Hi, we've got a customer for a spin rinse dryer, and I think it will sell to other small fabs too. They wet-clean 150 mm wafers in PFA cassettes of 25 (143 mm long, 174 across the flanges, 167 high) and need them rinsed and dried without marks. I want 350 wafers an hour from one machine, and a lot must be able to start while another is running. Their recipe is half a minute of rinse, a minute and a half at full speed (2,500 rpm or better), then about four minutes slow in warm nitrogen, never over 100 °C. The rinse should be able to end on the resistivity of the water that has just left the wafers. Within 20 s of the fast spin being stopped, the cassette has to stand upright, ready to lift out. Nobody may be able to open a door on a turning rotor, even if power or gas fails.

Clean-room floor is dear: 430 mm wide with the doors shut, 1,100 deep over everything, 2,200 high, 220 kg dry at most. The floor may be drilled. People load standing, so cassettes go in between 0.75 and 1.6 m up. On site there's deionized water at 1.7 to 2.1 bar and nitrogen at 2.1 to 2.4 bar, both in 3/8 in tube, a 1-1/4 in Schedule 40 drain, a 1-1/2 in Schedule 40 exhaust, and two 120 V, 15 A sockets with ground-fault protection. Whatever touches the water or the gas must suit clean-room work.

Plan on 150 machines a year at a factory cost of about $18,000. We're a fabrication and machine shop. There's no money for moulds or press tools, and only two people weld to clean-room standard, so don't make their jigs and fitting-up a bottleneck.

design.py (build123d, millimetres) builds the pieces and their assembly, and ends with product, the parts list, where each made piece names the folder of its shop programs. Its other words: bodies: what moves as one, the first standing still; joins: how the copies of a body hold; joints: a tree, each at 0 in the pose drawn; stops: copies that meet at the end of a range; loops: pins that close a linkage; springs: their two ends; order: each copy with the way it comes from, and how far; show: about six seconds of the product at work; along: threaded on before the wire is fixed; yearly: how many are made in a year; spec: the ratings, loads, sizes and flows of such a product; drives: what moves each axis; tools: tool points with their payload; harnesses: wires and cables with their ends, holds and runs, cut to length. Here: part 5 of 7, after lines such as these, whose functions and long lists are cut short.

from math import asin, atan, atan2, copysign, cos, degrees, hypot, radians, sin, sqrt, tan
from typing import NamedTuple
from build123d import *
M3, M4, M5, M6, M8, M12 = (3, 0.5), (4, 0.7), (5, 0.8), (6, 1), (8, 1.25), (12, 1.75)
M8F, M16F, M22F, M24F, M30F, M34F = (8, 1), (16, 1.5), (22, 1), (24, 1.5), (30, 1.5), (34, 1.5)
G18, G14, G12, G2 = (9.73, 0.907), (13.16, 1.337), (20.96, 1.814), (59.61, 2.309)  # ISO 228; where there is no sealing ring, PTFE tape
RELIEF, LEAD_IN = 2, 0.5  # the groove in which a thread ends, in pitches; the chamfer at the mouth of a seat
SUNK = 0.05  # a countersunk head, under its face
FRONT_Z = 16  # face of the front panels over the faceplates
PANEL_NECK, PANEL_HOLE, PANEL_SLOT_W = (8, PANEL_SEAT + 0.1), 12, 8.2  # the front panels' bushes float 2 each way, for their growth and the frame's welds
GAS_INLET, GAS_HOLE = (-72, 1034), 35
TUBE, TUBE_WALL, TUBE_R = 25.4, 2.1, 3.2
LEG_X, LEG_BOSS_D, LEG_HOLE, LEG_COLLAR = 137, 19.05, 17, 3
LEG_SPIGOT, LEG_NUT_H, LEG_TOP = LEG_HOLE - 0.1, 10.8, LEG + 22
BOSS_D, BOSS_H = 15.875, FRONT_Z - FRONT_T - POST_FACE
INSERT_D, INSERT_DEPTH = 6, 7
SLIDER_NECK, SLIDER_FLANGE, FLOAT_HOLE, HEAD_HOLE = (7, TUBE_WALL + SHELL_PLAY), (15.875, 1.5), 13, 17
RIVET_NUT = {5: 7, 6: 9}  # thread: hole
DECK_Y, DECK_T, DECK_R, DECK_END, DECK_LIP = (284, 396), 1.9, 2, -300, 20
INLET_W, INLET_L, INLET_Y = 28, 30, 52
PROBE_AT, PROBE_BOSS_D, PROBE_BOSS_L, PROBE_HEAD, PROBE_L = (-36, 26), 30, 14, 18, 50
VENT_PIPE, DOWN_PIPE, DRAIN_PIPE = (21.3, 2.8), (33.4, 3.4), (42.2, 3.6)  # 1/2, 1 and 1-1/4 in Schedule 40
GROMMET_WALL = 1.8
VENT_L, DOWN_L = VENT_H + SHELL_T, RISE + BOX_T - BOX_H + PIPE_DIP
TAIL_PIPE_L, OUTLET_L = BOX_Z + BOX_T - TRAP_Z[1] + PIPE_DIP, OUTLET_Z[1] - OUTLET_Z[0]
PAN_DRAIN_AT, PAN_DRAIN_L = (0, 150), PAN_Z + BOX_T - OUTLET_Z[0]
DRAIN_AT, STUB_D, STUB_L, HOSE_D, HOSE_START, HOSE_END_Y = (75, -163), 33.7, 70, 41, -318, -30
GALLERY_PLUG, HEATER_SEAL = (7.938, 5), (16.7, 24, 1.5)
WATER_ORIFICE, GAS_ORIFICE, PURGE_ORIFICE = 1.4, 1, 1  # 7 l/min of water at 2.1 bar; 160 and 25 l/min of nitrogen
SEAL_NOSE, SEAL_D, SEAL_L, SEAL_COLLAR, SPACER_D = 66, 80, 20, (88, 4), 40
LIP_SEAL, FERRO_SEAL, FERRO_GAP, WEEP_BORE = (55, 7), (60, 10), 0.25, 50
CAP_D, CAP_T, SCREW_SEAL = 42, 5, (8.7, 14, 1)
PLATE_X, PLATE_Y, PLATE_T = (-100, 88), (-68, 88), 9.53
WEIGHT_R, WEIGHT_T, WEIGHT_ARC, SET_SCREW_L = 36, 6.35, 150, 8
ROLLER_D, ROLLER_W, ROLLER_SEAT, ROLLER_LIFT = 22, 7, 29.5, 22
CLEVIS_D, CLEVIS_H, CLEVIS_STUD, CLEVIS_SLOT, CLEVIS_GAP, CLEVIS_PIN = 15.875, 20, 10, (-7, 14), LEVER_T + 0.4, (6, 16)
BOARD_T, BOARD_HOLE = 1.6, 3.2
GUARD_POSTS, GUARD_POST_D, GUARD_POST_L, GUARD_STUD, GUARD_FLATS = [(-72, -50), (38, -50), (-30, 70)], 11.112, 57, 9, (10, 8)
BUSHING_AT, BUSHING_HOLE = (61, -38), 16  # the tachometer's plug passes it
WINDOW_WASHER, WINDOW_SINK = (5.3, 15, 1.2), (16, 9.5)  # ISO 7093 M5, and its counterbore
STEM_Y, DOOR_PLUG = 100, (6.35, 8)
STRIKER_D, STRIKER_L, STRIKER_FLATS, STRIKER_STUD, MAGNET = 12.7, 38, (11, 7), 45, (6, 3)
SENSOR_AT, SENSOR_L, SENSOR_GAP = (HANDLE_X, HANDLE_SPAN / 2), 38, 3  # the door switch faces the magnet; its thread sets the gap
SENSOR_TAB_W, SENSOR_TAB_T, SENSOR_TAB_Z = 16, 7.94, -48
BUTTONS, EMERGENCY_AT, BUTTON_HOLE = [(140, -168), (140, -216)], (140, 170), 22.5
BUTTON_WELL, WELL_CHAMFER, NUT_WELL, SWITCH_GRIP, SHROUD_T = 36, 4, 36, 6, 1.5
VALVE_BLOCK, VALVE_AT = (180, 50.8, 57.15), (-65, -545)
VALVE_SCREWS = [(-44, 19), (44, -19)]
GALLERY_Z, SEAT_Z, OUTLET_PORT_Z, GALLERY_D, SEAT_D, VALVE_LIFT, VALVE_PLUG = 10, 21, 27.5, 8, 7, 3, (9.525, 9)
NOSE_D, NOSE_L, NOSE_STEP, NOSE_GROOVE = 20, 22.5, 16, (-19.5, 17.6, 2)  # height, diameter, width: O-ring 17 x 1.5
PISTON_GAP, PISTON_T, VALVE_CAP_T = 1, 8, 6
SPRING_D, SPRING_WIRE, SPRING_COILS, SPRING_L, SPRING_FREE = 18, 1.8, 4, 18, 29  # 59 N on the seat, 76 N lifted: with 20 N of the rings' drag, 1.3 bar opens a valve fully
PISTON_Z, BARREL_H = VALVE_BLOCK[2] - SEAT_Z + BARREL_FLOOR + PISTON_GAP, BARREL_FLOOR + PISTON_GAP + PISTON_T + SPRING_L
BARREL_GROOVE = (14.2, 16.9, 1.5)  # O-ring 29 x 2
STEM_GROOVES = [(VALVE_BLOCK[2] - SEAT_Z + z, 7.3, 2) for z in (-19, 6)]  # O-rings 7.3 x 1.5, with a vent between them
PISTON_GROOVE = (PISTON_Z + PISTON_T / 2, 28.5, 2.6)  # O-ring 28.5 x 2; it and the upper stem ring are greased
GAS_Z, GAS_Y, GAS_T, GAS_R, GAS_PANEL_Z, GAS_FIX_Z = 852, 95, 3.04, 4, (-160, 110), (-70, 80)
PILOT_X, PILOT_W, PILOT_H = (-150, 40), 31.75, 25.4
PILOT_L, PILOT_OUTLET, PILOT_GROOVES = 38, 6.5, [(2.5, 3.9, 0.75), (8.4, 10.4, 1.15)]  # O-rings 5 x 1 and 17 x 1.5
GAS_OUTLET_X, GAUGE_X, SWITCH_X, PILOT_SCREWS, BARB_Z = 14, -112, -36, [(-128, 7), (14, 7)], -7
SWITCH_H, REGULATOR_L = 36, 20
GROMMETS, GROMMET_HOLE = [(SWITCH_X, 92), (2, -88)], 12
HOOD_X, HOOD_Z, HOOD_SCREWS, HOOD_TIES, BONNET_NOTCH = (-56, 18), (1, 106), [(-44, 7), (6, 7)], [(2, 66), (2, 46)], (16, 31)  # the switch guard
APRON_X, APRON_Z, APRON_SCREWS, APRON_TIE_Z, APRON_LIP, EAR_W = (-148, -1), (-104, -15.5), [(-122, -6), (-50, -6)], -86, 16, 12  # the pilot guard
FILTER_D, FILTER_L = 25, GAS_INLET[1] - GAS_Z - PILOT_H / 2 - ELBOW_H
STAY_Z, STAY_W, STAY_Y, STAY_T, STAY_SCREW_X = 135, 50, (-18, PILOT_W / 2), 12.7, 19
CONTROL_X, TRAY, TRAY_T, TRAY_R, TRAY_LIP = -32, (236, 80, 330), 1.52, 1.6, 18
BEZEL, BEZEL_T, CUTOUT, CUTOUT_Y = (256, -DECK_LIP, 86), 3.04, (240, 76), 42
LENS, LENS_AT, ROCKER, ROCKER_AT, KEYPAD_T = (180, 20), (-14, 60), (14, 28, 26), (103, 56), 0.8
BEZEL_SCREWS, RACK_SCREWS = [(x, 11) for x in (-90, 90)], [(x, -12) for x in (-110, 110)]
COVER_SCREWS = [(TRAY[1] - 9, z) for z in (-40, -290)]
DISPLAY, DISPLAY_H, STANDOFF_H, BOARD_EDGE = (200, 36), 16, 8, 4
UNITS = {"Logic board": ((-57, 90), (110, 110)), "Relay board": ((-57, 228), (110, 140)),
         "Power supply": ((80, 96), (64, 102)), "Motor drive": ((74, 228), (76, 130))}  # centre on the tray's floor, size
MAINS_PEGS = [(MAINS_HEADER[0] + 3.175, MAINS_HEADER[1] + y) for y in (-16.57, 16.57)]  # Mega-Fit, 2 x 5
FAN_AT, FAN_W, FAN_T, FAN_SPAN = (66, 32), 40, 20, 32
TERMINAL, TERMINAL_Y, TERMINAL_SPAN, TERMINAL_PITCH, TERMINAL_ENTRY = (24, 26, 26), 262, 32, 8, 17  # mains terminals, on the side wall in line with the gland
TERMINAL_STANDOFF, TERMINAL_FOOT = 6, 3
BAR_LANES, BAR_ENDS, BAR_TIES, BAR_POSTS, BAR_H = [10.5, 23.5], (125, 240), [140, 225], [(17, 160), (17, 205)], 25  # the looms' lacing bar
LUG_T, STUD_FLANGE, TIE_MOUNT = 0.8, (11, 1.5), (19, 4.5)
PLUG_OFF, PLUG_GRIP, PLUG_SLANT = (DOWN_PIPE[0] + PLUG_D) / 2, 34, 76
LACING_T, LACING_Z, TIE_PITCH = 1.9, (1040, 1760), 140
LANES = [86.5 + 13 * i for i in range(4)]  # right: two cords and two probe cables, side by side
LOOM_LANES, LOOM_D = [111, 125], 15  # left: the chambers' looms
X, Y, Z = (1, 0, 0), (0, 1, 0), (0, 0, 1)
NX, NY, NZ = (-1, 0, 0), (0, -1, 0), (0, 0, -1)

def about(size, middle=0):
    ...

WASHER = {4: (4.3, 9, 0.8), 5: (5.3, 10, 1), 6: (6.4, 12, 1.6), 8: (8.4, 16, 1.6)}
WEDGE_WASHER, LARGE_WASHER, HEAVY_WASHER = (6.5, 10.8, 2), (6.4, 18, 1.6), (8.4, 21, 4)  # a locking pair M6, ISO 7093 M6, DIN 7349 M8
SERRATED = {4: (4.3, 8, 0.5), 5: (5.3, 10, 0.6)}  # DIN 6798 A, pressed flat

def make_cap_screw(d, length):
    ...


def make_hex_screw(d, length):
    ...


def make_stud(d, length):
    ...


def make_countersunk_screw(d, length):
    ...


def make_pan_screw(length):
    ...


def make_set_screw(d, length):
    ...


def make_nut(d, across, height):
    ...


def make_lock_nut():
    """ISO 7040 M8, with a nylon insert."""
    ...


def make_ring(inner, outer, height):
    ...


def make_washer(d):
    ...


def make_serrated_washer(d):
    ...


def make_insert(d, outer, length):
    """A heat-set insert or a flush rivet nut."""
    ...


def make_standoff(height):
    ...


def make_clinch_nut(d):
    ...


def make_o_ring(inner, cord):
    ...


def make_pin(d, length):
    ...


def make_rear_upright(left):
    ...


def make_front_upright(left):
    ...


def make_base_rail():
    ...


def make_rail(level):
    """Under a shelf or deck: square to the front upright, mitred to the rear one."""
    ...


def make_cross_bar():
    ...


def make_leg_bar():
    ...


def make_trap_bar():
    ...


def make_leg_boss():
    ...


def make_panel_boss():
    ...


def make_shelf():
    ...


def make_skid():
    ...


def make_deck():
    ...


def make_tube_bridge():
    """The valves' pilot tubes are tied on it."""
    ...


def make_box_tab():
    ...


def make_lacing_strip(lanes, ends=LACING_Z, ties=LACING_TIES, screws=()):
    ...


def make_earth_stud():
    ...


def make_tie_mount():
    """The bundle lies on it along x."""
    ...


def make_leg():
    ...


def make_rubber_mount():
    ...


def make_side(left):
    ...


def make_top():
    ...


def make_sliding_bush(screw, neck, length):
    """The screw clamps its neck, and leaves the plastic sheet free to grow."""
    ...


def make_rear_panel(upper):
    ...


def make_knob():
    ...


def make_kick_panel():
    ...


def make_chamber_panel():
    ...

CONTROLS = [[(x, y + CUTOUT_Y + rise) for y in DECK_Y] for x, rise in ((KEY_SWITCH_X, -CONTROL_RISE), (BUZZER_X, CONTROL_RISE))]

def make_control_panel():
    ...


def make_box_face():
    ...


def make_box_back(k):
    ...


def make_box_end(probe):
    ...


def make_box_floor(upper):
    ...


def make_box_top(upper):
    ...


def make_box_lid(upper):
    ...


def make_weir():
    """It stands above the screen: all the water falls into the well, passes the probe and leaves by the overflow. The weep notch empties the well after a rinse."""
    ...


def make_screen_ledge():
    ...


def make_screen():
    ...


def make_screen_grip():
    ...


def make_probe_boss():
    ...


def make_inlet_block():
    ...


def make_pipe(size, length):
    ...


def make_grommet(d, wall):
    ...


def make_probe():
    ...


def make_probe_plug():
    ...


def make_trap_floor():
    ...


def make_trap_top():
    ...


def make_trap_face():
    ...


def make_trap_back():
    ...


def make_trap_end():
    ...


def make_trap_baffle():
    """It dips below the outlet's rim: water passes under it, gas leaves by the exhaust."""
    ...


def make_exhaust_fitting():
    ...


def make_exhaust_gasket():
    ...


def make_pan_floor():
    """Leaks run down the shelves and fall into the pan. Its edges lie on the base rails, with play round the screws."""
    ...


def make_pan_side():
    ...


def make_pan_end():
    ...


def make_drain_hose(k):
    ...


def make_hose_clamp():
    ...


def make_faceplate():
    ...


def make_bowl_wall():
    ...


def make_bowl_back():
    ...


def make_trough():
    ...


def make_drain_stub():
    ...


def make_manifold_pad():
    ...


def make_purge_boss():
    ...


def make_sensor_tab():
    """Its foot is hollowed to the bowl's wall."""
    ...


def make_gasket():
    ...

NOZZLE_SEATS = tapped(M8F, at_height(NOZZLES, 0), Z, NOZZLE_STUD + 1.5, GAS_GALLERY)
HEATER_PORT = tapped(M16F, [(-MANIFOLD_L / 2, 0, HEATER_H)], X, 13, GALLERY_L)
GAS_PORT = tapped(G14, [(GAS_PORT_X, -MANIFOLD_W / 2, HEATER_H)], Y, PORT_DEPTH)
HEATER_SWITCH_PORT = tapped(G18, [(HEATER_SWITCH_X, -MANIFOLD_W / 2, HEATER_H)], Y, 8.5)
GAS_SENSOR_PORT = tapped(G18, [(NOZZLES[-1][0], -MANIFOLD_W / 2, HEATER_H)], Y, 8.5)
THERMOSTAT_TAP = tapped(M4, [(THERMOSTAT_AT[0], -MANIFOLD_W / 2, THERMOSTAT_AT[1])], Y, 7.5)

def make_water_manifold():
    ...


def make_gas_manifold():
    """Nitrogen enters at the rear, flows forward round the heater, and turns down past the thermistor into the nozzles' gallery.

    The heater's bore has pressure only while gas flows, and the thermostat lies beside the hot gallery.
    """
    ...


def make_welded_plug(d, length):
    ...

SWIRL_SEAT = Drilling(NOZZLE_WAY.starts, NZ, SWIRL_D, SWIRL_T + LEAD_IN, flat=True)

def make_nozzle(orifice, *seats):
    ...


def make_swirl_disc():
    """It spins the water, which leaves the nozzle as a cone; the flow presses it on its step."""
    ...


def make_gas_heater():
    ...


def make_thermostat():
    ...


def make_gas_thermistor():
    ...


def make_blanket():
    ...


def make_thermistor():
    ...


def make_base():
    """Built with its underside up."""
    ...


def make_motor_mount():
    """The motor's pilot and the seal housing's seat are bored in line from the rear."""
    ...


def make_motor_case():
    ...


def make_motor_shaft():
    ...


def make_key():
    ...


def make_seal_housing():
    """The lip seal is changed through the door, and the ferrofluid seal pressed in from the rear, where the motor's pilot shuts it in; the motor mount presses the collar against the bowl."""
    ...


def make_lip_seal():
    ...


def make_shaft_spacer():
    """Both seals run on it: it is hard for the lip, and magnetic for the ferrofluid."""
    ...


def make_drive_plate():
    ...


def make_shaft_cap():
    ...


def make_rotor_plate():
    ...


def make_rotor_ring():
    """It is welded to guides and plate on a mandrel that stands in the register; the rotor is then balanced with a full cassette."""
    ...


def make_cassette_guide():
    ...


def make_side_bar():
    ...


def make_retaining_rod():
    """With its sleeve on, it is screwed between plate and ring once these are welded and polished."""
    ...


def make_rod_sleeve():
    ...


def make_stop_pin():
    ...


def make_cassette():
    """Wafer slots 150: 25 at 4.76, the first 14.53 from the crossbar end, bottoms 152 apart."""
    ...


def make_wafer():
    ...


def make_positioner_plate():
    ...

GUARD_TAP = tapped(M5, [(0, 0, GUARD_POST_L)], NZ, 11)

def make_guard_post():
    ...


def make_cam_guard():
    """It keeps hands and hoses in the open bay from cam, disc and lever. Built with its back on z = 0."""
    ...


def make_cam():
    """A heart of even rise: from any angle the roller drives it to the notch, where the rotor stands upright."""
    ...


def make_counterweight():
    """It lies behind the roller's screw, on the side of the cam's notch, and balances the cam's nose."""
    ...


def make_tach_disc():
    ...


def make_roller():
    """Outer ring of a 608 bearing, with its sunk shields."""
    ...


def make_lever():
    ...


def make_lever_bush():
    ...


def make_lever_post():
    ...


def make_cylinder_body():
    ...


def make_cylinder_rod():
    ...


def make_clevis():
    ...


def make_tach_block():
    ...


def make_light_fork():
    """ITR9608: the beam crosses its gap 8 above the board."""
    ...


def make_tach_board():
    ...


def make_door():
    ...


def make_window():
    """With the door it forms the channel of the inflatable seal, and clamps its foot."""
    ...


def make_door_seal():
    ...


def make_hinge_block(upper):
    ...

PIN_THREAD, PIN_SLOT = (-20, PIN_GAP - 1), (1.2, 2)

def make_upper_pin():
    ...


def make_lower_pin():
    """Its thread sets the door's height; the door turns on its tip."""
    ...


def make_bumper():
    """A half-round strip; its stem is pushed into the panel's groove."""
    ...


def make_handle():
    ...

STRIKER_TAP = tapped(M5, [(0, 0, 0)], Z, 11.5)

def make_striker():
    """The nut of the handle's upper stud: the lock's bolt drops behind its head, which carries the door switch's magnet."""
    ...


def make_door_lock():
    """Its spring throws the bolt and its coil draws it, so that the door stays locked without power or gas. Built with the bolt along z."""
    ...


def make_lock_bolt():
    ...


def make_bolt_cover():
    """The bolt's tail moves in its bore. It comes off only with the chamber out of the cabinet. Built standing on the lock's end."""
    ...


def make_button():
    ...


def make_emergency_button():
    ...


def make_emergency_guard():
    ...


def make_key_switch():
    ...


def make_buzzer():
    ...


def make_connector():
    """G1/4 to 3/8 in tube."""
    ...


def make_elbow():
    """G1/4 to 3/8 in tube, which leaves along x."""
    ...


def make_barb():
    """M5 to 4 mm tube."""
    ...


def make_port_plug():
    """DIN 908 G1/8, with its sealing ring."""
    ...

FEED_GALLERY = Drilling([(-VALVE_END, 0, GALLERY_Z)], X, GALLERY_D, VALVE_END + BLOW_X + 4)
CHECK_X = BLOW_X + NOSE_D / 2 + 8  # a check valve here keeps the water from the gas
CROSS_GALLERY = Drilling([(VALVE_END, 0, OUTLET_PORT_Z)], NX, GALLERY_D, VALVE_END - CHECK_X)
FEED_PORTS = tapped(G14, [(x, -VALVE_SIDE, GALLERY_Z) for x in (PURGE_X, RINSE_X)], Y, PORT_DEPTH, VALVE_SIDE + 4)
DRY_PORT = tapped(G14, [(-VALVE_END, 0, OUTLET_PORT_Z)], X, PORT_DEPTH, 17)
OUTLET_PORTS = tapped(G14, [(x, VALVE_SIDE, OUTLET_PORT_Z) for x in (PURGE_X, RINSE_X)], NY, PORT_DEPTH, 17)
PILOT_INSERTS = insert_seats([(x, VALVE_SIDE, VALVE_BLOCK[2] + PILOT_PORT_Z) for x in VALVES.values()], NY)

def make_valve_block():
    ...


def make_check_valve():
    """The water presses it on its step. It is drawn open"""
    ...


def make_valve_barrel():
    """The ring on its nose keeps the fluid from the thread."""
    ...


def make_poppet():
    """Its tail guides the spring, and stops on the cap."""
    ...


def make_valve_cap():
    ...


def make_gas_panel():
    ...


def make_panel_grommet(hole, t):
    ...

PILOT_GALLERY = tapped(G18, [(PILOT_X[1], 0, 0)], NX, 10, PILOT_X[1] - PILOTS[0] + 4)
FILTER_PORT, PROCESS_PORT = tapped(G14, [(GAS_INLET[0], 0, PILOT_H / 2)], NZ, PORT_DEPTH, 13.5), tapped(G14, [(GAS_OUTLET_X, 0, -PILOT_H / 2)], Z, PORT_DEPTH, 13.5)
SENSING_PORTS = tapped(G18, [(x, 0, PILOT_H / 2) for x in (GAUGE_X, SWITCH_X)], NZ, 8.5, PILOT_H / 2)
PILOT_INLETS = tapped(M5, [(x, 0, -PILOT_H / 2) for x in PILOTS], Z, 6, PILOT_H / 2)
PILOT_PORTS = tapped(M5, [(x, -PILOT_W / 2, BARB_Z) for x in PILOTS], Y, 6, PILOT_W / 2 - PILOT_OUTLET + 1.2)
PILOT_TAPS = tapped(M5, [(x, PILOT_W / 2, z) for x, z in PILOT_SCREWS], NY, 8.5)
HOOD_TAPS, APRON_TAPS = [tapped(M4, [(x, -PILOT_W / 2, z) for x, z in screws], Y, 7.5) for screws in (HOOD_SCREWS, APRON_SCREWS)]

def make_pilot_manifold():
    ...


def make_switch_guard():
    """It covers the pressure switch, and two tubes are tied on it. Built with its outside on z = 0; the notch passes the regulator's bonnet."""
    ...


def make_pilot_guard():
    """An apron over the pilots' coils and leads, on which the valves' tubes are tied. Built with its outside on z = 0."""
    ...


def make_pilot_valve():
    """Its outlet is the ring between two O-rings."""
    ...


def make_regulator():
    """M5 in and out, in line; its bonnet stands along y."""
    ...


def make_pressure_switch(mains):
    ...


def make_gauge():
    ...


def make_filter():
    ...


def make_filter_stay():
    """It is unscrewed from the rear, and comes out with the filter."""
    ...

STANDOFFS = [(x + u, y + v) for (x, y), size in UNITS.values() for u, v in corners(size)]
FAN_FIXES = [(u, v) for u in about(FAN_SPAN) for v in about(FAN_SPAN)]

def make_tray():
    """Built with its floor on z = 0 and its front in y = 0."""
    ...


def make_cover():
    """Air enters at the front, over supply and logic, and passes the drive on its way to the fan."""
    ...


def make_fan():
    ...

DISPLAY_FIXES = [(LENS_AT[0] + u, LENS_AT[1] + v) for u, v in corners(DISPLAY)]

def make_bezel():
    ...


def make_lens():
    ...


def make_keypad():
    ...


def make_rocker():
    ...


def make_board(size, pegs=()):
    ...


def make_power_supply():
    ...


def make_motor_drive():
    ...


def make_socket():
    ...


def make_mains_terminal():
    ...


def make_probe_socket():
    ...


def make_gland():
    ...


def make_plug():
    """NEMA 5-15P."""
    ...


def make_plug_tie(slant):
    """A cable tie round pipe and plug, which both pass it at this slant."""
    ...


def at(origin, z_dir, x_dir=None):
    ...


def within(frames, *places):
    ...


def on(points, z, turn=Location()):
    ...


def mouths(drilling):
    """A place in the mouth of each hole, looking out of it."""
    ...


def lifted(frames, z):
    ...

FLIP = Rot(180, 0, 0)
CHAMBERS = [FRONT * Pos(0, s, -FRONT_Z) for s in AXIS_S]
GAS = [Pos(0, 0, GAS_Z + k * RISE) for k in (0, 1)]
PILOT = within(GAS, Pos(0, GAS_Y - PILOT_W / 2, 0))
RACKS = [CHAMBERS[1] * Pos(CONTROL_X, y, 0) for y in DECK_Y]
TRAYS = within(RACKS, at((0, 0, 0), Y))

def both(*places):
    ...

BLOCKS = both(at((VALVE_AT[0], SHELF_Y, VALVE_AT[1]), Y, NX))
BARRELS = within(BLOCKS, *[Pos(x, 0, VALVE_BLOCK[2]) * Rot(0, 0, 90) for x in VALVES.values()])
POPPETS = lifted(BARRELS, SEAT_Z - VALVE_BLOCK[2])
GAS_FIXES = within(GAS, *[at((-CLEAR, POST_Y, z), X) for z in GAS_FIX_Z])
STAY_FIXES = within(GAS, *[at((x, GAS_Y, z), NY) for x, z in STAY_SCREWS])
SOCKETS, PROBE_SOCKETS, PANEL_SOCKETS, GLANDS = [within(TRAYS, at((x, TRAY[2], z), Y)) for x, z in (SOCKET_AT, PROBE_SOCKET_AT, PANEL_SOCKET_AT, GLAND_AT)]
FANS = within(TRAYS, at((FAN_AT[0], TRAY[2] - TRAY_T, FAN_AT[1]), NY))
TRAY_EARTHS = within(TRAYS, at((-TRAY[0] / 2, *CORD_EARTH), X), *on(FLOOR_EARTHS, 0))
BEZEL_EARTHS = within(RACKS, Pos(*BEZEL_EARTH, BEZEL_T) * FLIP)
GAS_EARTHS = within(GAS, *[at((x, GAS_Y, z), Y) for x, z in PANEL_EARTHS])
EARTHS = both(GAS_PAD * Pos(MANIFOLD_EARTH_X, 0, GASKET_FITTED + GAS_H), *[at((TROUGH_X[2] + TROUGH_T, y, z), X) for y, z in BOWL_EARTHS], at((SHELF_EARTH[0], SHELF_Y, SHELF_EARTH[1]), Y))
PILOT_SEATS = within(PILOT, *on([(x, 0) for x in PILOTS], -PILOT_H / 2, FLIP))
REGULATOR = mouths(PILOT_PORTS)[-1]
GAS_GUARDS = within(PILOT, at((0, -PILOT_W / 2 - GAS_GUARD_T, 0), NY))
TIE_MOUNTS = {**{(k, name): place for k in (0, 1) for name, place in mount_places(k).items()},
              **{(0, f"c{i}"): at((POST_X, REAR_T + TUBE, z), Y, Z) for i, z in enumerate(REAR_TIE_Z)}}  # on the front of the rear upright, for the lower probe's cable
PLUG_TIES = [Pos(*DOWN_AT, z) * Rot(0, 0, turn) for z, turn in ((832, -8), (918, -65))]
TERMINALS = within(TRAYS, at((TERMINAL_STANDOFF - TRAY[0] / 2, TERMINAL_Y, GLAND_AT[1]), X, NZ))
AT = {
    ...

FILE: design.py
    "Emergency button": both(Pos(*EMERGENCY_AT, FRONT_Z + SHROUD_T)),
    "Emergency nut": both(Pos(*EMERGENCY_AT, FRONT_Z - SWITCH_GRIP) * FLIP),
    "Key switch": within(CHAMBERS[1:], *on(CONTROLS[0], FRONT_Z)),
    "Buzzer": within(CHAMBERS[1:], *on(CONTROLS[1], FRONT_Z)),
    "Control nut": within(CHAMBERS[1:], *on(CONTROLS[0] + CONTROLS[1], FRONT_Z - SWITCH_GRIP, FLIP)),
    # valves and gas panel
    "Valve block": BLOCKS,
    "Valve barrel": BARRELS,
    "Valve poppet": POPPETS,
    "Valve cap": lifted(BARRELS, BARREL_H),
    "Valve spring": lifted(POPPETS, PISTON_Z + PISTON_T),
    "Barrel O-ring": lifted(BARRELS, -BARREL_GROOVE[2] / 2),
    "Nose O-ring": lifted(BARRELS, NOSE_GROOVE[0]),
    "Stem O-ring": lifted(POPPETS, STEM_GROOVES[0][0]),
    "Upper stem O-ring": lifted(POPPETS, STEM_GROOVES[1][0]),
    "Piston O-ring": lifted(POPPETS, PISTON_GROOVE[0]),
    "Valve insert": within(BLOCKS, *mouths(PILOT_INSERTS)),
    "Valve barb": within(BLOCKS, *mouths(PILOT_INSERTS)),
    "Check valve": within(BLOCKS, at((CHECK_X, 0, OUTLET_PORT_Z), X)),
    "Valve plug": within(BLOCKS, *mouths(FEED_GALLERY), *mouths(CROSS_GALLERY)),
    "Valve elbow": within(BLOCKS, *[at(start, NY, way) for start, way in zip(FEED_PORTS.starts, (Z, NX))]),
    "Valve connector": within(BLOCKS, *mouths(DRY_PORT), *mouths(OUTLET_PORTS)),
    "Valve washer": within(BLOCKS, *on(VALVE_SCREWS, VALVE_BLOCK[2])),
    "Valve screw": within(BLOCKS, *on(VALVE_SCREWS, VALVE_BLOCK[2] + WASHER[5][2])),
    "Gas panel": GAS,
    "Gas panel screw": lifted(GAS_FIXES, GAS_T),
    "Panel grommet": within(GAS, *[at((x, GAS_Y, z), Y) for x, z in GROMMETS]),
    "Pilot manifold": PILOT,
    "Pilot manifold screw": lifted(within(PILOT, *mouths(PILOT_TAPS)), GAS_T),
    "Pilot plug": within(PILOT, *mouths(PILOT_GALLERY)),
    "Pilot valve": PILOT_SEATS,
    "Stud O-ring": lifted(PILOT_SEATS, PILOT_GROOVES[0][2] / 2),
    "Pilot O-ring": lifted(PILOT_SEATS, PILOT_GROOVES[1][2] / 2),
    "Seal regulator": within(PILOT, REGULATOR),
    "Pilot barb": within(PILOT, *mouths(PILOT_PORTS)[:-1], REGULATOR * Pos(0, 0, REGULATOR_L)),
    "Gas connector": within(PILOT, *mouths(PROCESS_PORT)),
    "Pressure switch": within(PILOT, Pos(SWITCH_X, 0, PILOT_H / 2) * Rot(0, 0, 90)),
    "Pressure gauge": within(PILOT, Pos(GAUGE_X, 0, PILOT_H / 2)),
    "Gas filter": within(PILOT, Pos(GAS_INLET[0], 0, PILOT_H / 2)),
    "Filter stay": within(PILOT, Pos(GAS_INLET[0], 0, STAY_Z)),
    "Stay nut": STAY_FIXES,
    "Stay screw": lifted(STAY_FIXES, STAY_Y[1] - STAY_Y[0]),
    "Gas inlet": within(PILOT, Pos(GAS_INLET[0], 0, PILOT_H / 2 + FILTER_L) * Rot(0, 0, -90)),
    "Switch guard": GAS_GUARDS,
    "Pilot guard": GAS_GUARDS,

    "Gas guard screw": within(GAS_GUARDS, *on(HOOD_SCREWS + APRON_SCREWS, 0)),
    # controllers
    "Controller tray": TRAYS,
    "Controller cover": TRAYS,
    "Cover nut": within(TRAYS, *[at((side * (TRAY[0] / 2 - TRAY_T), -z, y), (-side, 0, 0)) for side in (-1, 1) for y, z in COVER_SCREWS]),
    "Cover screw": within(TRAYS, *[at((side * (TRAY[0] / 2 + TRAY_T), -z, y), (side, 0, 0)) for side in (-1, 1) for y, z in COVER_SCREWS]),
    "Bezel": RACKS,
    "Bezel nut": within(RACKS, *on(BEZEL_SCREWS, -TRAY_T, FLIP)),
    "Bezel screw": within(RACKS, *on(BEZEL_SCREWS, BEZEL_T - SUNK)),
    "Rack nut": within(RACKS, *on(RACK_SCREWS, -DECK_T, FLIP)),
    "Rack screw": within(RACKS, *on(RACK_SCREWS, BEZEL_T - SUNK)),
    "Display lens": RACKS,
    "Keypad": lifted(RACKS, BEZEL_T),
    "Rocker breaker": within(RACKS, Pos(*ROCKER_AT, BEZEL_T)),
    "Display standoff": within(RACKS, *on(DISPLAY_FIXES, BEZEL_T, FLIP)),
    "Display board": within(RACKS, Pos(*LENS_AT, BEZEL_T - DISPLAY_H - BOARD_T)),
    "Display screw": within(RACKS, *on(DISPLAY_FIXES, BEZEL_T - DISPLAY_H - BOARD_T, FLIP)),
    "Board standoff": within(TRAYS, *on(STANDOFFS, 0)),
    "Board screw": within(TRAYS, *on(STANDOFFS, STANDOFF_H + BOARD_T)),
    **{name: within(TRAYS, Pos(*centre, STANDOFF_H)) for name, (centre, _) in UNITS.items()},
    "Chamber socket": SOCKETS,
    "Socket nut": within(SOCKETS, Pos(0, 0, -TRAY_T) * FLIP),
    "Cord gland": GLANDS,
    "Gland nut": within(GLANDS, Pos(0, 0, -TRAY_T) * FLIP),
    "Terminal standoff": within(TERMINALS, *on([(x, 0) for x in about(TERMINAL_SPAN)], -TERMINAL_STANDOFF)),
    "Mains terminal": TERMINALS,
    "Terminal screw": within(TERMINALS, *on([(x, 0) for x in about(TERMINAL_SPAN)], TERMINAL_FOOT)),
    "Probe socket": PROBE_SOCKETS,
    "Probe socket nut": within(PROBE_SOCKETS, Pos(0, 0, -TRAY_T) * FLIP),
    "Panel socket": PANEL_SOCKETS,
    "Panel socket nut": within(PANEL_SOCKETS, Pos(0, 0, -TRAY_T) * FLIP),
    "Fan": FANS,
    "Fan screw": within(FANS, *on(FAN_FIXES, -TRAY_T, FLIP)),
    "Fan nut": within(FANS, *on(FAN_FIXES, FAN_T)),
    "Lacing bar": lifted(TRAYS, BAR_H),
    "Bar standoff": within(TRAYS, *on(BAR_POSTS, 0)),
    "Bar screw": within(TRAYS, *on(BAR_POSTS, BAR_H + LACING_T)),
    "Tray earth stud": TRAY_EARTHS,
    "Tray earth washer": lifted(TRAY_EARTHS, TRAY_T + LUG_T),
    "Tray earth nut": lifted(TRAY_EARTHS, TRAY_T + LUG_T + SERRATED[4][2]),
    "Bezel earth stud": BEZEL_EARTHS,
    "Bezel earth washer": lifted(BEZEL_EARTHS, BEZEL_T),  # under the lug, on a land that is masked from the coating
    "Bezel earth nut": lifted(BEZEL_EARTHS, BEZEL_T + LUG_T + SERRATED[4][2]),
    "Panel earth stud": GAS_EARTHS,
    "Panel earth washer": lifted(GAS_EARTHS, GAS_T),  # likewise
    "Panel earth nut": lifted(GAS_EARTHS, GAS_T + LUG_T + SERRATED[4][2]),
    "Earth stud": EARTHS,
    "Earth washer": lifted(EARTHS, STUD_FLANGE[1] + LUG_T),
    "Earth nut": lifted(EARTHS, STUD_FLANGE[1] + LUG_T + SERRATED[5][2]),
    "Tie mount": list(TIE_MOUNTS.values()),
    "Mains plug": [tie * Pos(0, -PLUG_OFF, 0) * Rot(0, turn, 0) * Pos(0, 0, -PLUG_GRIP) for tie, turn in zip(PLUG_TIES, (180 + PLUG_SLANT, 0))],
    "Crossed plug tie": [PLUG_TIES[0] * Rot(0, PLUG_SLANT / 2, 0)],
    "Plug tie": PLUG_TIES[1:],
}


def placed(name, piece):
    return [place * piece for place in AT[name]]


if __name__ == "__main__":
    assembly = Compound(children=[
        *placed("Left rear upright", make_rear_upright(left=True)),  # Left rear upright
        *placed("Right rear upright", make_rear_upright(left=False)),  # Right rear upright
        *placed("Left front upright", make_front_upright(left=True)),  # Left front upright
        *placed("Right front upright", make_front_upright(left=False)),  # Right front upright
        *placed("Base rail", make_base_rail()),  # Base rail
        *placed("Lower shelf rail", make_rail(0)),  # Lower shelf rail
        *placed("Upper shelf rail", make_rail(1)),  # Upper shelf rail
        *placed("Lower deck rail", make_rail(2)),  # Lower deck rail
        *placed("Upper deck rail", make_rail(3)),  # Upper deck rail
        *placed("Leg bar", make_leg_bar()),  # Leg bar
        *placed("Trap bar", make_trap_bar()),  # Trap bar
        *placed("Cross bar", make_cross_bar()),  # Cross bar
        *placed("Shelf", make_shelf()),  # Shelf
        *placed("Skid", make_skid()),  # Skid
        *placed("Deck", make_deck()),  # Deck
        *placed("Tube bridge", make_tube_bridge()),  # Tube bridge
        *placed("Box tab", make_box_tab()),  # Box tab
        *placed("Lacing strip", make_lacing_strip(LANES)),  # Lacing strip
        *placed("Loom strip", make_lacing_strip(LOOM_LANES)),  # Loom strip
        *placed("Leg boss", make_leg_boss()),  # Leg boss
        *placed("Panel boss", make_panel_boss()),  # Panel boss
        *placed("Levelling leg", make_leg()),  # Levelling leg
        *placed("Leg nut", make_nut(12, 18, LEG_NUT_H)),  # Leg nut
        *placed("Rivet nut M6", make_insert(6, RIVET_NUT[6], 14)),  # Rivet nut M6
        *placed("Rivet nut M5", make_insert(5, RIVET_NUT[5], 12)),  # Rivet nut M5
        *placed("Rubber mount", make_rubber_mount()),  # Rubber mount
        *placed("Mount nut", make_lock_nut()),  # Mount nut
        *placed("Mount washer", make_ring(*HEAVY_WASHER)),  # Mount washer
        *placed("Mount screw", make_hex_screw(8, 25)),  # Mount screw
        *placed("Left side", make_side(left=True)),  # Left side
        *placed("Right side", make_side(left=False)),  # Right side
        *placed("Top", make_top()),  # Top
        *placed("Shell insert", make_insert(5, 6, 6)),  # Shell insert
        *placed("Shell bush", make_sliding_bush(5, *SLIDER_NECK)),  # Shell bush
        *placed("Shell screw", make_cap_screw(5, 10)),  # Shell screw
        *placed("Lower rear panel", make_rear_panel(upper=False)),  # Lower rear panel
        *placed("Upper rear panel", make_rear_panel(upper=True)),  # Upper rear panel
        *placed("Knob", make_knob()),  # Knob
        *placed("Kick panel", make_kick_panel()),  # Kick panel
        *placed("Chamber panel", make_chamber_panel()),  # Chamber panel
        *placed("Control panel", make_control_panel()),  # Control panel
        *placed("Panel bush", make_sliding_bush(6, *PANEL_NECK)),  # Panel bush
        *placed("Panel screw", make_cap_screw(6, 16)),  # Panel screw
        *placed("Box face", make_box_face()),  # Box face
        *placed("Lower box back", make_box_back(0)),  # Lower box back
        *placed("Upper box back", make_box_back(1)),  # Upper box back
        *placed("Box end", make_box_end(probe=False)),  # Box end
        *placed("Box probe end", make_box_end(probe=True)),  # Box probe end
        *placed("Lower box floor", make_box_floor(upper=False)),  # Lower box floor
        *placed("Upper box floor", make_box_floor(upper=True)),  # Upper box floor
        *placed("Lower box top", make_box_top(upper=False)),  # Lower box top
        *placed("Upper box top", make_box_top(upper=True)),  # Upper box top
        *placed("Lower box lid", make_box_lid(upper=False)),  # Lower box lid
        *placed("Upper box lid", make_box_lid(upper=True)),  # Upper box lid
        *placed("Weir", make_weir()),  # Weir
        *placed("Screen ledge", make_screen_ledge()),  # Screen ledge
        *placed("Screen", make_screen()),  # Screen
        *placed("Screen grip", make_screen_grip()),  # Screen grip
        *placed("Probe boss", make_probe_boss()),  # Probe boss
        *placed("Resistivity probe", make_probe()),  # Resistivity probe
        *placed("Probe plug", make_probe_plug()),  # Probe plug
        *placed("Inlet block", make_inlet_block()),  # Inlet block
        *placed("Water inlet", make_connector()),  # Water inlet
        *placed("Inlet connector", make_connector()),  # Inlet connector
        *placed("Vent pipe", make_pipe(VENT_PIPE, VENT_L)),  # Vent pipe
        *placed("Down pipe", make_pipe(DOWN_PIPE, DOWN_L)),  # Down pipe
        *placed("Tail pipe", make_pipe(DRAIN_PIPE, TAIL_PIPE_L)),  # Tail pipe
        *placed("Outlet pipe", make_pipe(DRAIN_PIPE, OUTLET_L)),  # Outlet pipe
        *placed("Hose grommet", make_grommet(HOSE_D, 4)),  # Hose grommet
        *placed("Down pipe grommet", make_grommet(DOWN_PIPE[0], GROMMET_WALL)),  # Down pipe grommet
        *placed("Tail pipe grommet", make_grommet(DRAIN_PIPE[0], GROMMET_WALL)),  # Tail pipe grommet
        *placed("Drain washer", make_washer(5)),  # Drain washer
        *placed("Drain screw", make_hex_screw(5, 12)),  # Drain screw
        *placed("Trap floor", make_trap_floor()),  # Trap floor
        *placed("Trap top", make_trap_top()),  # Trap top
        *placed("Trap face", make_trap_face()),  # Trap face
        *placed("Trap back", make_trap_back()),  # Trap back
        *placed("Trap end", make_trap_end()),  # Trap end
        *placed("Trap baffle", make_trap_baffle()),  # Trap baffle
        *placed("Trap washer", make_washer(5)),  # Trap washer
        *placed("Trap screw", make_cap_screw(5, 16)),  # Trap screw
        *placed("Exhaust fitting", make_exhaust_fitting()),  # Exhaust fitting
        *placed("Exhaust gasket", make_exhaust_gasket()),  # Exhaust gasket
        *placed("Exhaust nut", make_nut(G2[0], 75, 11)),  # Exhaust nut
        *placed("Pan floor", make_pan_floor()),  # Pan floor
        *placed("Pan side", make_pan_side()),  # Pan side
        *placed("Pan end", make_pan_end()),  # Pan end
        *placed("Pan drain", make_pipe(VENT_PIPE, PAN_DRAIN_L)),  # Pan drain
        *placed("Pan washer", make_washer(5)),  # Pan washer
        *placed("Pan screw", make_cap_screw(5, 16)),  # Pan screw
        *placed("Lower drain hose", make_drain_hose(0)),  # Lower drain hose
        *placed("Upper drain hose", make_drain_hose(1)),  # Upper drain hose
        *placed("Hose clamp", make_hose_clamp()),  # Hose clamp
        *placed("Faceplate", make_faceplate()),  # Faceplate
        *placed("Bowl wall", make_bowl_wall()),  # Bowl wall
        *placed("Bowl back", make_bowl_back()),  # Bowl back
        *placed("Trough", make_trough()),  # Trough
        *placed("Drain stub", make_drain_stub()),  # Drain stub
        *placed("Manifold pad", make_manifold_pad()),  # Manifold pad
        *placed("Purge boss", make_purge_boss()),  # Purge boss
        *placed("Purge elbow", make_elbow()),  # Purge elbow
        *placed("Sensor tab", make_sensor_tab()),  # Sensor tab
        *placed("Bowl stud", make_pin(8, 38)),  # Bowl stud
        *placed("Stud washer", make_washer(8)),  # Stud washer
        *placed("Stud nut", make_lock_nut()),  # Stud nut
        *placed("Manifold gasket", make_gasket()),  # Manifold gasket
        *placed("Water manifold", make_water_manifold()),  # Water manifold
        *placed("Gas manifold", make_gas_manifold()),  # Gas manifold
        *placed("Water nozzle", make_nozzle(WATER_ORIFICE, SWIRL_SEAT)),  # Water nozzle
        *placed("Swirl disc", make_swirl_disc()),  # Swirl disc
        *placed("Gas nozzle", make_nozzle(GAS_ORIFICE)),  # Gas nozzle
        *placed("Manifold washer", make_washer(4)),  # Manifold washer
        *placed("Water manifold screw", make_cap_screw(4, 35)),  # Water manifold screw
        *placed("Gas manifold screw", make_cap_screw(4, 45)),  # Gas manifold screw
        *placed("Water connector", make_connector()),  # Water connector
        *placed("Gas elbow", make_elbow()),  # Gas elbow
        *placed("Gallery plug", make_welded_plug(*GALLERY_PLUG)),  # Gallery plug
        *placed("Heater seal", make_ring(*HEATER_SEAL)),  # Heater seal
        *placed("Gas heater", make_gas_heater()),  # Gas heater
        *placed("Heater switch", make_pressure_switch(mains=True)),  # Heater switch
        *placed("Gas thermostat", make_thermostat()),  # Gas thermostat
        *placed("Gas thermistor", make_gas_thermistor()),  # Gas thermistor
        *placed("Blanket heater", make_blanket()),  # Blanket heater
        *placed("Bowl thermistor", make_thermistor()),  # Bowl thermistor
        *placed("Chamber base", make_base()),  # Chamber base
        *placed("Motor mount", make_motor_mount()),  # Motor mount
        *placed("Faceplate screw", make_countersunk_screw(5, 16)),  # Faceplate screw
        *placed("Base screw", make_countersunk_screw(8, 30)),  # Base screw
        *placed("Motor case", make_motor_case()),  # Motor case
        *placed("Motor shaft", make_motor_shaft()),  # Motor shaft
        *placed("Motor screw", make_cap_screw(8, 30)),  # Motor screw
        *placed("Seal housing", make_seal_housing()),  # Seal housing
        *placed("Housing O-ring", make_o_ring(72, 3)),  # Housing O-ring
        *placed("Bowl seal", make_lip_seal()),  # Bowl seal
        *placed("Ferrofluid seal", make_ring(SPACER_D + 2 * FERRO_GAP, FERRO_SEAL[0] + 0.05, FERRO_SEAL[1])),  # Ferrofluid seal
        *placed("Shaft spacer", make_shaft_spacer()),  # Shaft spacer
        *placed("Shaft key", make_key()),  # Shaft key
        *placed("Drive plate", make_drive_plate()),  # Drive plate
        *placed("Hub O-ring", make_o_ring(33, 2)),  # Hub O-ring
        *placed("Shaft cap", make_shaft_cap()),  # Shaft cap
        *placed("Screw seal", make_ring(*SCREW_SEAL)),  # Screw seal
        *placed("Shaft screw", make_hex_screw(8, 25)),  # Shaft screw
        *placed("Rotor plate", make_rotor_plate()),  # Rotor plate
        *placed("Rotor ring", make_rotor_ring()),  # Rotor ring
        *placed("Cassette guide", make_cassette_guide()),  # Cassette guide
        *placed("Side bar", make_side_bar()),  # Side bar
        *placed("Retaining rod", make_retaining_rod()),  # Retaining rod
        *placed("Rod sleeve", make_rod_sleeve()),  # Rod sleeve
        *placed("Rod screw", make_countersunk_screw(6, 20)),  # Rod screw
        *placed("Ring screw", make_cap_screw(6, 20)),  # Ring screw
        *placed("Stop pin", make_stop_pin()),  # Stop pin
        *placed("Rotor washer", make_ring(*WEDGE_WASHER)),  # Rotor washer
        *placed("Rotor bolt", make_cap_screw(6, 16)),  # Rotor bolt
        *placed("Cassette", make_cassette()),  # Cassette
        *placed("Wafer", make_wafer()),  # Wafer
        *placed("Positioner plate", make_positioner_plate()),  # Positioner plate
        *placed("Positioner screw", make_cap_screw(5, 16)),  # Positioner screw
        *placed("Cam", make_cam()),  # Cam
        *placed("Cam set screw", make_set_screw(5, SET_SCREW_L)),  # Cam set screw
        *placed("Counterweight", make_counterweight()),  # Counterweight
        *placed("Counterweight screw", make_cap_screw(4, 12)),  # Counterweight screw
        *placed("Tach disc", make_tach_disc()),  # Tach disc
        *placed("Disc screw", make_pan_screw(6)),  # Disc screw
        *placed("Tach block", make_tach_block()),  # Tach block
        *placed("Tach board", make_tach_board()),  # Tach board
        *placed("Light fork", make_light_fork()),  # Light fork
        *placed("Tach board screw", make_pan_screw(6)),  # Tach board screw
        *placed("Tach block screw", make_cap_screw(4, 30)),  # Tach block screw
        *placed("Lever", make_lever()),  # Lever
        *placed("Lever bush", make_lever_bush()),  # Lever bush
        *placed("Lever post", make_lever_post()),  # Lever post
        *placed("Post washer", make_ring(*LARGE_WASHER)),  # Post washer
        *placed("Post screw", make_cap_screw(6, 35)),  # Post screw
        *placed("Roller washer", make_washer(8)),  # Roller washer
        *placed("Roller inner ring", make_ring(8, 12.5, ROLLER_W)),  # Roller inner ring
        *placed("Roller outer ring", make_roller()),  # Roller outer ring
        *placed("Roller screw", make_cap_screw(8, 20)),  # Roller screw
        *placed("Roller nut", make_nut(8, 13, 4)),  # Roller nut
        *placed("Cylinder body", make_cylinder_body()),  # Cylinder body
        *placed("Cylinder rod", make_cylinder_rod()),  # Cylinder rod
        *placed("Cylinder barb", make_barb()),  # Cylinder barb
        *placed("Cylinder screw", make_cap_screw(5, 50)),  # Cylinder screw
        *placed("Clevis", make_clevis()),  # Clevis
        *placed("Clevis pin", make_pin(*CLEVIS_PIN)),  # Clevis pin
        *placed("Plate grommet", make_panel_grommet(BUSHING_HOLE, PLATE_T)),  # Plate grommet
        *placed("Guard post", make_guard_post()),  # Guard post
        *placed("Cam guard", make_cam_guard()),  # Cam guard
        *placed("Guard screw", make_cap_screw(5, 10)),  # Guard screw
        *placed("Door", make_door()),  # Door
        *placed("Window", make_window()),  # Window
        *placed("Window insert", make_insert(5, INSERT_D, 8)),  # Window insert
        *placed("Door seal", make_door_seal()),  # Door seal
        *placed("Window washer", make_ring(*WINDOW_WASHER)),  # Window washer
        *placed("Window screw", make_cap_screw(5, 25)),  # Window screw
        *placed("Door plug", make_welded_plug(*DOOR_PLUG)),  # Door plug
        *placed("Handle", make_handle()),  # Handle
        *placed("Handle screw", make_cap_screw(5, 25)),  # Handle screw
        *placed("Handle stud", make_stud(5, STRIKER_STUD)),  # Handle stud
        *placed("Striker", make_striker()),  # Striker
        *placed("Door magnet", make_pin(*MAGNET)),  # Door magnet
        *placed("Upper hinge block", make_hinge_block(upper=True)),  # Upper hinge block
        *placed("Lower hinge block", make_hinge_block(upper=False)),  # Lower hinge block
        *placed("Upper hinge pin", make_upper_pin()),  # Upper hinge pin
        *placed("Hinge O-ring", make_o_ring(5.5, 1.5)),  # Hinge O-ring
        *placed("Lower hinge pin", make_lower_pin()),  # Lower hinge pin
        *placed("Hinge jam nut", make_nut(8, 13, 4)),  # Hinge jam nut
        *placed("Hinge insert", make_insert(5, INSERT_D, 8)),  # Hinge insert
        *placed("Hinge barb", make_barb()),  # Hinge barb
        *placed("Hinge screw", make_cap_screw(5, 30)),  # Hinge screw
        *placed("Hinge foot screw", make_countersunk_screw(5, 12)),  # Hinge foot screw
        *placed("Door bumper", make_bumper()),  # Door bumper
        *placed("Door switch", make_pin(8, SENSOR_L)),  # Door switch
        *placed("Door switch nut", make_nut(8, 13, 4)),  # Door switch nut
        *placed("Door lock", make_door_lock()),  # Door lock
        *placed("Lock bolt", make_lock_bolt()),  # Lock bolt
        *placed("Lock screw", make_countersunk_screw(4, 10)),  # Lock screw
        *placed("Bolt cover", make_bolt_cover()),  # Bolt cover
        *placed("Bolt cover screw", make_countersunk_screw(4, 8)),  # Bolt cover screw
        *placed("Stop button", make_button()),  # Stop button
        *placed("Start button", make_button()),  # Start button
        *placed("Button nut", make_nut(22, 26, 4)),  # Button nut
        *placed("Emergency guard", make_emergency_guard()),  # Emergency guard
        *placed("Emergency button", make_emergency_button()),  # Emergency button
        *placed("Emergency nut", make_nut(22, 26, 4)),  # Emergency nut
        *placed("Key switch", make_key_switch()),  # Key switch
        *placed("Buzzer", make_buzzer()),  # Buzzer
        *placed("Control nut", make_nut(22, 26, 4)),  # Control nut
        *placed("Valve block", make_valve_block()),  # Valve block
        *placed("Valve barrel", make_valve_barrel()),  # Valve barrel
        *placed("Valve poppet", make_poppet()),  # Valve poppet
        *placed("Valve cap", make_valve_cap()),  # Valve cap
        *placed("Valve spring", make_ring(SPRING_D - 2 * SPRING_WIRE, SPRING_D, SPRING_L)),  # Valve spring
        *placed("Barrel O-ring", make_o_ring(29, 2)),  # Barrel O-ring
        *placed("Nose O-ring", make_o_ring(17, 1.5)),  # Nose O-ring
        *placed("Stem O-ring", make_o_ring(7.3, 1.5)),  # Stem O-ring
        *placed("Upper stem O-ring", make_o_ring(7.3, 1.5)),  # Upper stem O-ring
        *placed("Piston O-ring", make_o_ring(PISTON_GROOVE[1], 2)),  # Piston O-ring
        *placed("Valve insert", make_insert(5, INSERT_D, 8)),  # Valve insert
        *placed("Valve barb", make_barb()),  # Valve barb
        *placed("Check valve", make_check_valve()),  # Check valve
        *placed("Valve plug", make_welded_plug(*VALVE_PLUG)),  # Valve plug
        *placed("Valve elbow", make_elbow()),  # Valve elbow
        *placed("Valve connector", make_connector()),  # Valve connector
        *placed("Valve washer", make_washer(5)),  # Valve washer
        *placed("Valve screw", make_cap_screw(5, 70)),  # Valve screw
        *placed("Gas panel", make_gas_panel()),  # Gas panel
        *placed("Gas panel screw", make_cap_screw(5, 12)),  # Gas panel screw
        *placed("Panel grommet", make_panel_grommet(GROMMET_HOLE, GAS_T)),  # Panel grommet
        *placed("Pilot manifold", make_pilot_manifold()),  # Pilot manifold
        *placed("Pilot manifold screw", make_cap_screw(5, 10)),  # Pilot manifold screw
        *placed("Pilot plug", make_port_plug()),  # Pilot plug
        *placed("Pilot valve", make_pilot_valve()),  # Pilot valve
        *placed("Stud O-ring", make_o_ring(5, 1)),  # Stud O-ring
        *placed("Pilot O-ring", make_o_ring(17, 1.5)),  # Pilot O-ring
        *placed("Seal regulator", make_regulator()),  # Seal regulator
        *placed("Pilot barb", make_barb()),  # Pilot barb
        *placed("Gas connector", make_connector()),  # Gas connector
        *placed("Pressure switch", make_pressure_switch(mains=False)),  # Pressure switch
        *placed("Pressure gauge", make_gauge()),  # Pressure gauge
        *placed("Gas filter", make_filter()),  # Gas filter
        *placed("Filter stay", make_filter_stay()),  # Filter stay
        *placed("Stay nut", make_insert(5, RIVET_NUT[5], 12)),  # Stay nut
        *placed("Stay screw", make_cap_screw(5, 45)),  # Stay screw
        *placed("Gas inlet", make_elbow()),  # Gas inlet
        *placed("Switch guard", make_switch_guard()),  # Switch guard
        *placed("Pilot guard", make_pilot_guard()),  # Pilot guard
        *placed("Gas guard screw", make_cap_screw(4, 8)),  # Gas guard screw
        *placed("Controller tray", make_tray()),  # Controller tray
        *placed("Controller cover", make_cover()),  # Controller cover
        *placed("Cover nut", make_clinch_nut(3)),  # Cover nut
        *placed("Cover screw", make_pan_screw(6)),  # Cover screw
        *placed("Bezel", make_bezel()),  # Bezel
        *placed("Bezel nut", make_clinch_nut(3)),  # Bezel nut
        *placed("Bezel screw", make_countersunk_screw(3, 8)),  # Bezel screw
        *placed("Rack nut", make_clinch_nut(3)),  # Rack nut
        *placed("Rack screw", make_countersunk_screw(3, 8)),  # Rack screw
        *placed("Display lens", make_lens()),  # Display lens
        *placed("Keypad", make_keypad()),  # Keypad
        *placed("Rocker breaker", make_rocker()),  # Rocker breaker
        *placed("Display standoff", make_standoff(DISPLAY_H)),  # Display standoff
        *placed("Display board", make_board(DISPLAY)),  # Display board
        *placed("Display screw", make_pan_screw(6)),  # Display screw
        *placed("Board standoff", make_standoff(STANDOFF_H)),  # Board standoff
        *placed("Board screw", make_pan_screw(6)),  # Board screw
        *placed("Logic board", make_board(UNITS["Logic board"][1])),  # Logic board
        *placed("Relay board", make_board(UNITS["Relay board"][1], MAINS_PEGS)),  # Relay board
        *placed("Power supply", make_power_supply()),  # Power supply
        *placed("Motor drive", make_motor_drive()),  # Motor drive
        *placed("Chamber socket", make_socket()),  # Chamber socket
        *placed("Socket nut", make_nut(30, 36, 4)),  # Socket nut
        *placed("Cord gland", make_gland()),  # Cord gland
        *placed("Gland nut", make_nut(16, 20, 4)),  # Gland nut
        *placed("Terminal standoff", make_standoff(TERMINAL_STANDOFF)),  # Terminal standoff
        *placed("Mains terminal", make_mains_terminal()),  # Mains terminal
        *placed("Terminal screw", make_pan_screw(8)),  # Terminal screw
        *placed("Probe socket", make_probe_socket()),  # Probe socket
        *placed("Probe socket nut", make_nut(16, 20, 4)),  # Probe socket nut
        *placed("Panel socket", make_probe_socket()),  # Panel socket
        *placed("Panel socket nut", make_nut(16, 20, 4)),  # Panel socket nut
        *placed("Fan", make_fan()),  # Fan
        *placed("Fan screw", make_pan_screw(25)),  # Fan screw
        *placed("Fan nut", make_nut(3, 5.5, 2.4)),  # Fan nut
        *placed("Lacing bar", make_lacing_strip(BAR_LANES, BAR_ENDS, BAR_TIES, BAR_POSTS)),  # Lacing bar
        *placed("Bar standoff", make_standoff(BAR_H)),  # Bar standoff
        *placed("Bar screw", make_pan_screw(6)),  # Bar screw
        *placed("Tray earth stud", make_pin(4, 12)),  # Tray earth stud
        *placed("Tray earth washer", make_serrated_washer(4)),  # Tray earth washer
        *placed("Tray earth nut", make_nut(4, 7, 3.2)),  # Tray earth nut
        *placed("Bezel earth stud", make_pin(4, 12)),  # Bezel earth stud
        *placed("Bezel earth washer", make_serrated_washer(4)),  # Bezel earth washer
        *placed("Bezel earth nut", make_nut(4, 7, 3.2)),  # Bezel earth nut
        *placed("Panel earth stud", make_pin(4, 12)),  # Panel earth stud
        *placed("Panel earth washer", make_serrated_washer(4)),  # Panel earth washer
        *placed("Panel earth nut", make_nut(4, 7, 3.2)),  # Panel earth nut
        *placed("Earth stud", make_earth_stud()),  # Earth stud
        *placed("Earth washer", make_serrated_washer(5)),  # Earth washer
        *placed("Earth nut", make_nut(5, 8, 4.7)),  # Earth nut
        *placed("Tie mount", make_tie_mount()),  # Tie mount
        *placed("Mains plug", make_plug()),  # Mains plug
        *placed("Crossed plug tie", make_plug_tie(PLUG_SLANT / 2)),  # Crossed plug tie
        *placed("Plug tie", make_plug_tie(0)),  # Plug tie
    ])


# ================================================================ pieces
def made(material, finish, *names, **more):
    return {name: {"folder": name.lower().replace(" ", "_"), "material": material, "finish": finish, **more} for name in names}


def bought(what, *names, **more):
    return {name: {"bought": what, **more} for name in names}


def a2(what, *names):
    """A stainless standard part."""
    return bought(what, *names, material="stainless steel 304", finish=BRIGHT)


def locked(what, *names):
    """A stainless screw that turns, or shakes with the chamber."""
    return a2(f"{what} with locking patch", *names)


def male(size, start, end):
    return {"male": True, "d": size[0], "pitch": size[1], "from": point(start), "to": point(end)}


def female(size, start, end):
    return {**male(size, start, end), "male": False}


def threads_of(*drillings):
    return [female(h.thread, start, tuple(Vector(start) + Vector(h.way) * h.tap_depth)) for h in drillings for start in h.starts]


def point(p):
    return list(p) if isinstance(p, tuple) else [0, 0, p]


WHITE, GREY, BLACK, BRIGHT, DARK, NATURAL = "white plastic", "#55585e plastic", "black plastic", "stainless steel", "black anodised", "#ece9df plastic"
PORT_THREAD, SWITCH_THREAD = [male(G14, 0, -9)], [male(M22F, 0, -16)]
SOLENOID_BOLT = "solenoid bolt 6x4, bevelled, 24 V 3 W, locked by its spring, holds 1 kN, with monitor contact"

PIECES = {
    **made("stainless steel 304", BRIGHT, "Left rear upright", "Right rear upright", "Left front upright", "Right front upright", "Base rail", "Lower shelf rail", "Upper shelf rail", "Lower deck rail", "Upper deck rail",
           "Leg bar", "Trap bar", "Cross bar", "Shelf", "Deck", "Tube bridge", "Box tab", "Lacing strip", "Loom strip", "Lacing bar", "Tach disc", "Counterweight", "Lever", "Lever post"),
    **made("PP", WHITE, "Left side", "Right side", "Top", "Lower rear panel", "Upper rear panel", "Kick panel", "Chamber panel", "Control panel", "Door", "Door plug",
           "Box face", "Lower box back", "Upper box back", "Box end", "Box probe end", "Lower box floor", "Upper box floor", "Lower box top", "Upper box top", "Lower box lid", "Upper box lid",
           "Weir", "Screen ledge", "Screen", "Vent pipe", "Down pipe", "Tail pipe", "Outlet pipe",
           "Trap floor", "Trap top", "Trap face", "Trap back", "Trap end", "Trap baffle", "Pan floor", "Pan side", "Pan end", "Pan drain"),
    **made("PP", WHITE, "Inlet block", threads=[female(G14, 0, INLET_L)]),
    **made("PP", WHITE, "Probe boss", threads=[female(G12, PROBE_BOSS_L, 0)]),
    **made("stainless steel 316L", "polished stainless steel", "Faceplate", "Bowl wall", "Bowl back", "Trough", "Drain stub", "Manifold pad", "Purge boss", "Gallery plug", "Seal housing",
           "Drive plate", "Shaft cap", "Rotor plate", "Rotor ring", "Cassette guide", "Retaining rod", "Stop pin", "Upper hinge pin"),
    **made("stainless steel 316L", "polished stainless steel", "Pilot manifold", threads=threads_of(PILOT_GALLERY, FILTER_PORT, PROCESS_PORT, SENSING_PORTS, PILOT_INLETS, PILOT_PORTS, PILOT_TAPS, HOOD_TAPS, APRON_TAPS)),

    **made("stainless steel 316L", "polished stainless steel", "Gas manifold", threads=threads_of(NOZZLE_SEATS, HEATER_PORT, GAS_PORT, HEATER_SWITCH_PORT, GAS_SENSOR_PORT, THERMOSTAT_TAP)),
    **made("stainless steel 316L", BRIGHT, "Lower hinge pin", threads=[male(M8, *PIN_THREAD)]),
    **made("stainless steel 316L", BRIGHT, "Striker", threads=threads_of(STRIKER_TAP)),
    **made("stainless steel 316L", "polished stainless steel", "Sensor tab", threads=[female(M8F, 0, SENSOR_TAB_T)]),
    **made("stainless steel 304", BRIGHT, "Panel boss", threads=[female(M6, BOSS_H, -TUBE_WALL)]),
    **made("stainless steel 304", BRIGHT, "Leg boss", threads=[female(M12, -LEG_COLLAR, TUBE)]),
    **made("stainless steel 304", BRIGHT, "Clevis", threads=[male(M6, CLEVIS_H + RELIEF, CLEVIS_H + CLEVIS_STUD)]),
    **made("stainless steel 304", BRIGHT, "Guard post", threads=[male(M6, -RELIEF, -GUARD_STUD), *threads_of(GUARD_TAP)]),
    **made("stainless steel 17-4PH", BRIGHT, "Cam", "Shaft spacer"),
    **made("stainless steel 304", BRIGHT, "Valve spring"),
    **made("phosphor bronze", "bronze", "Lever bush"),
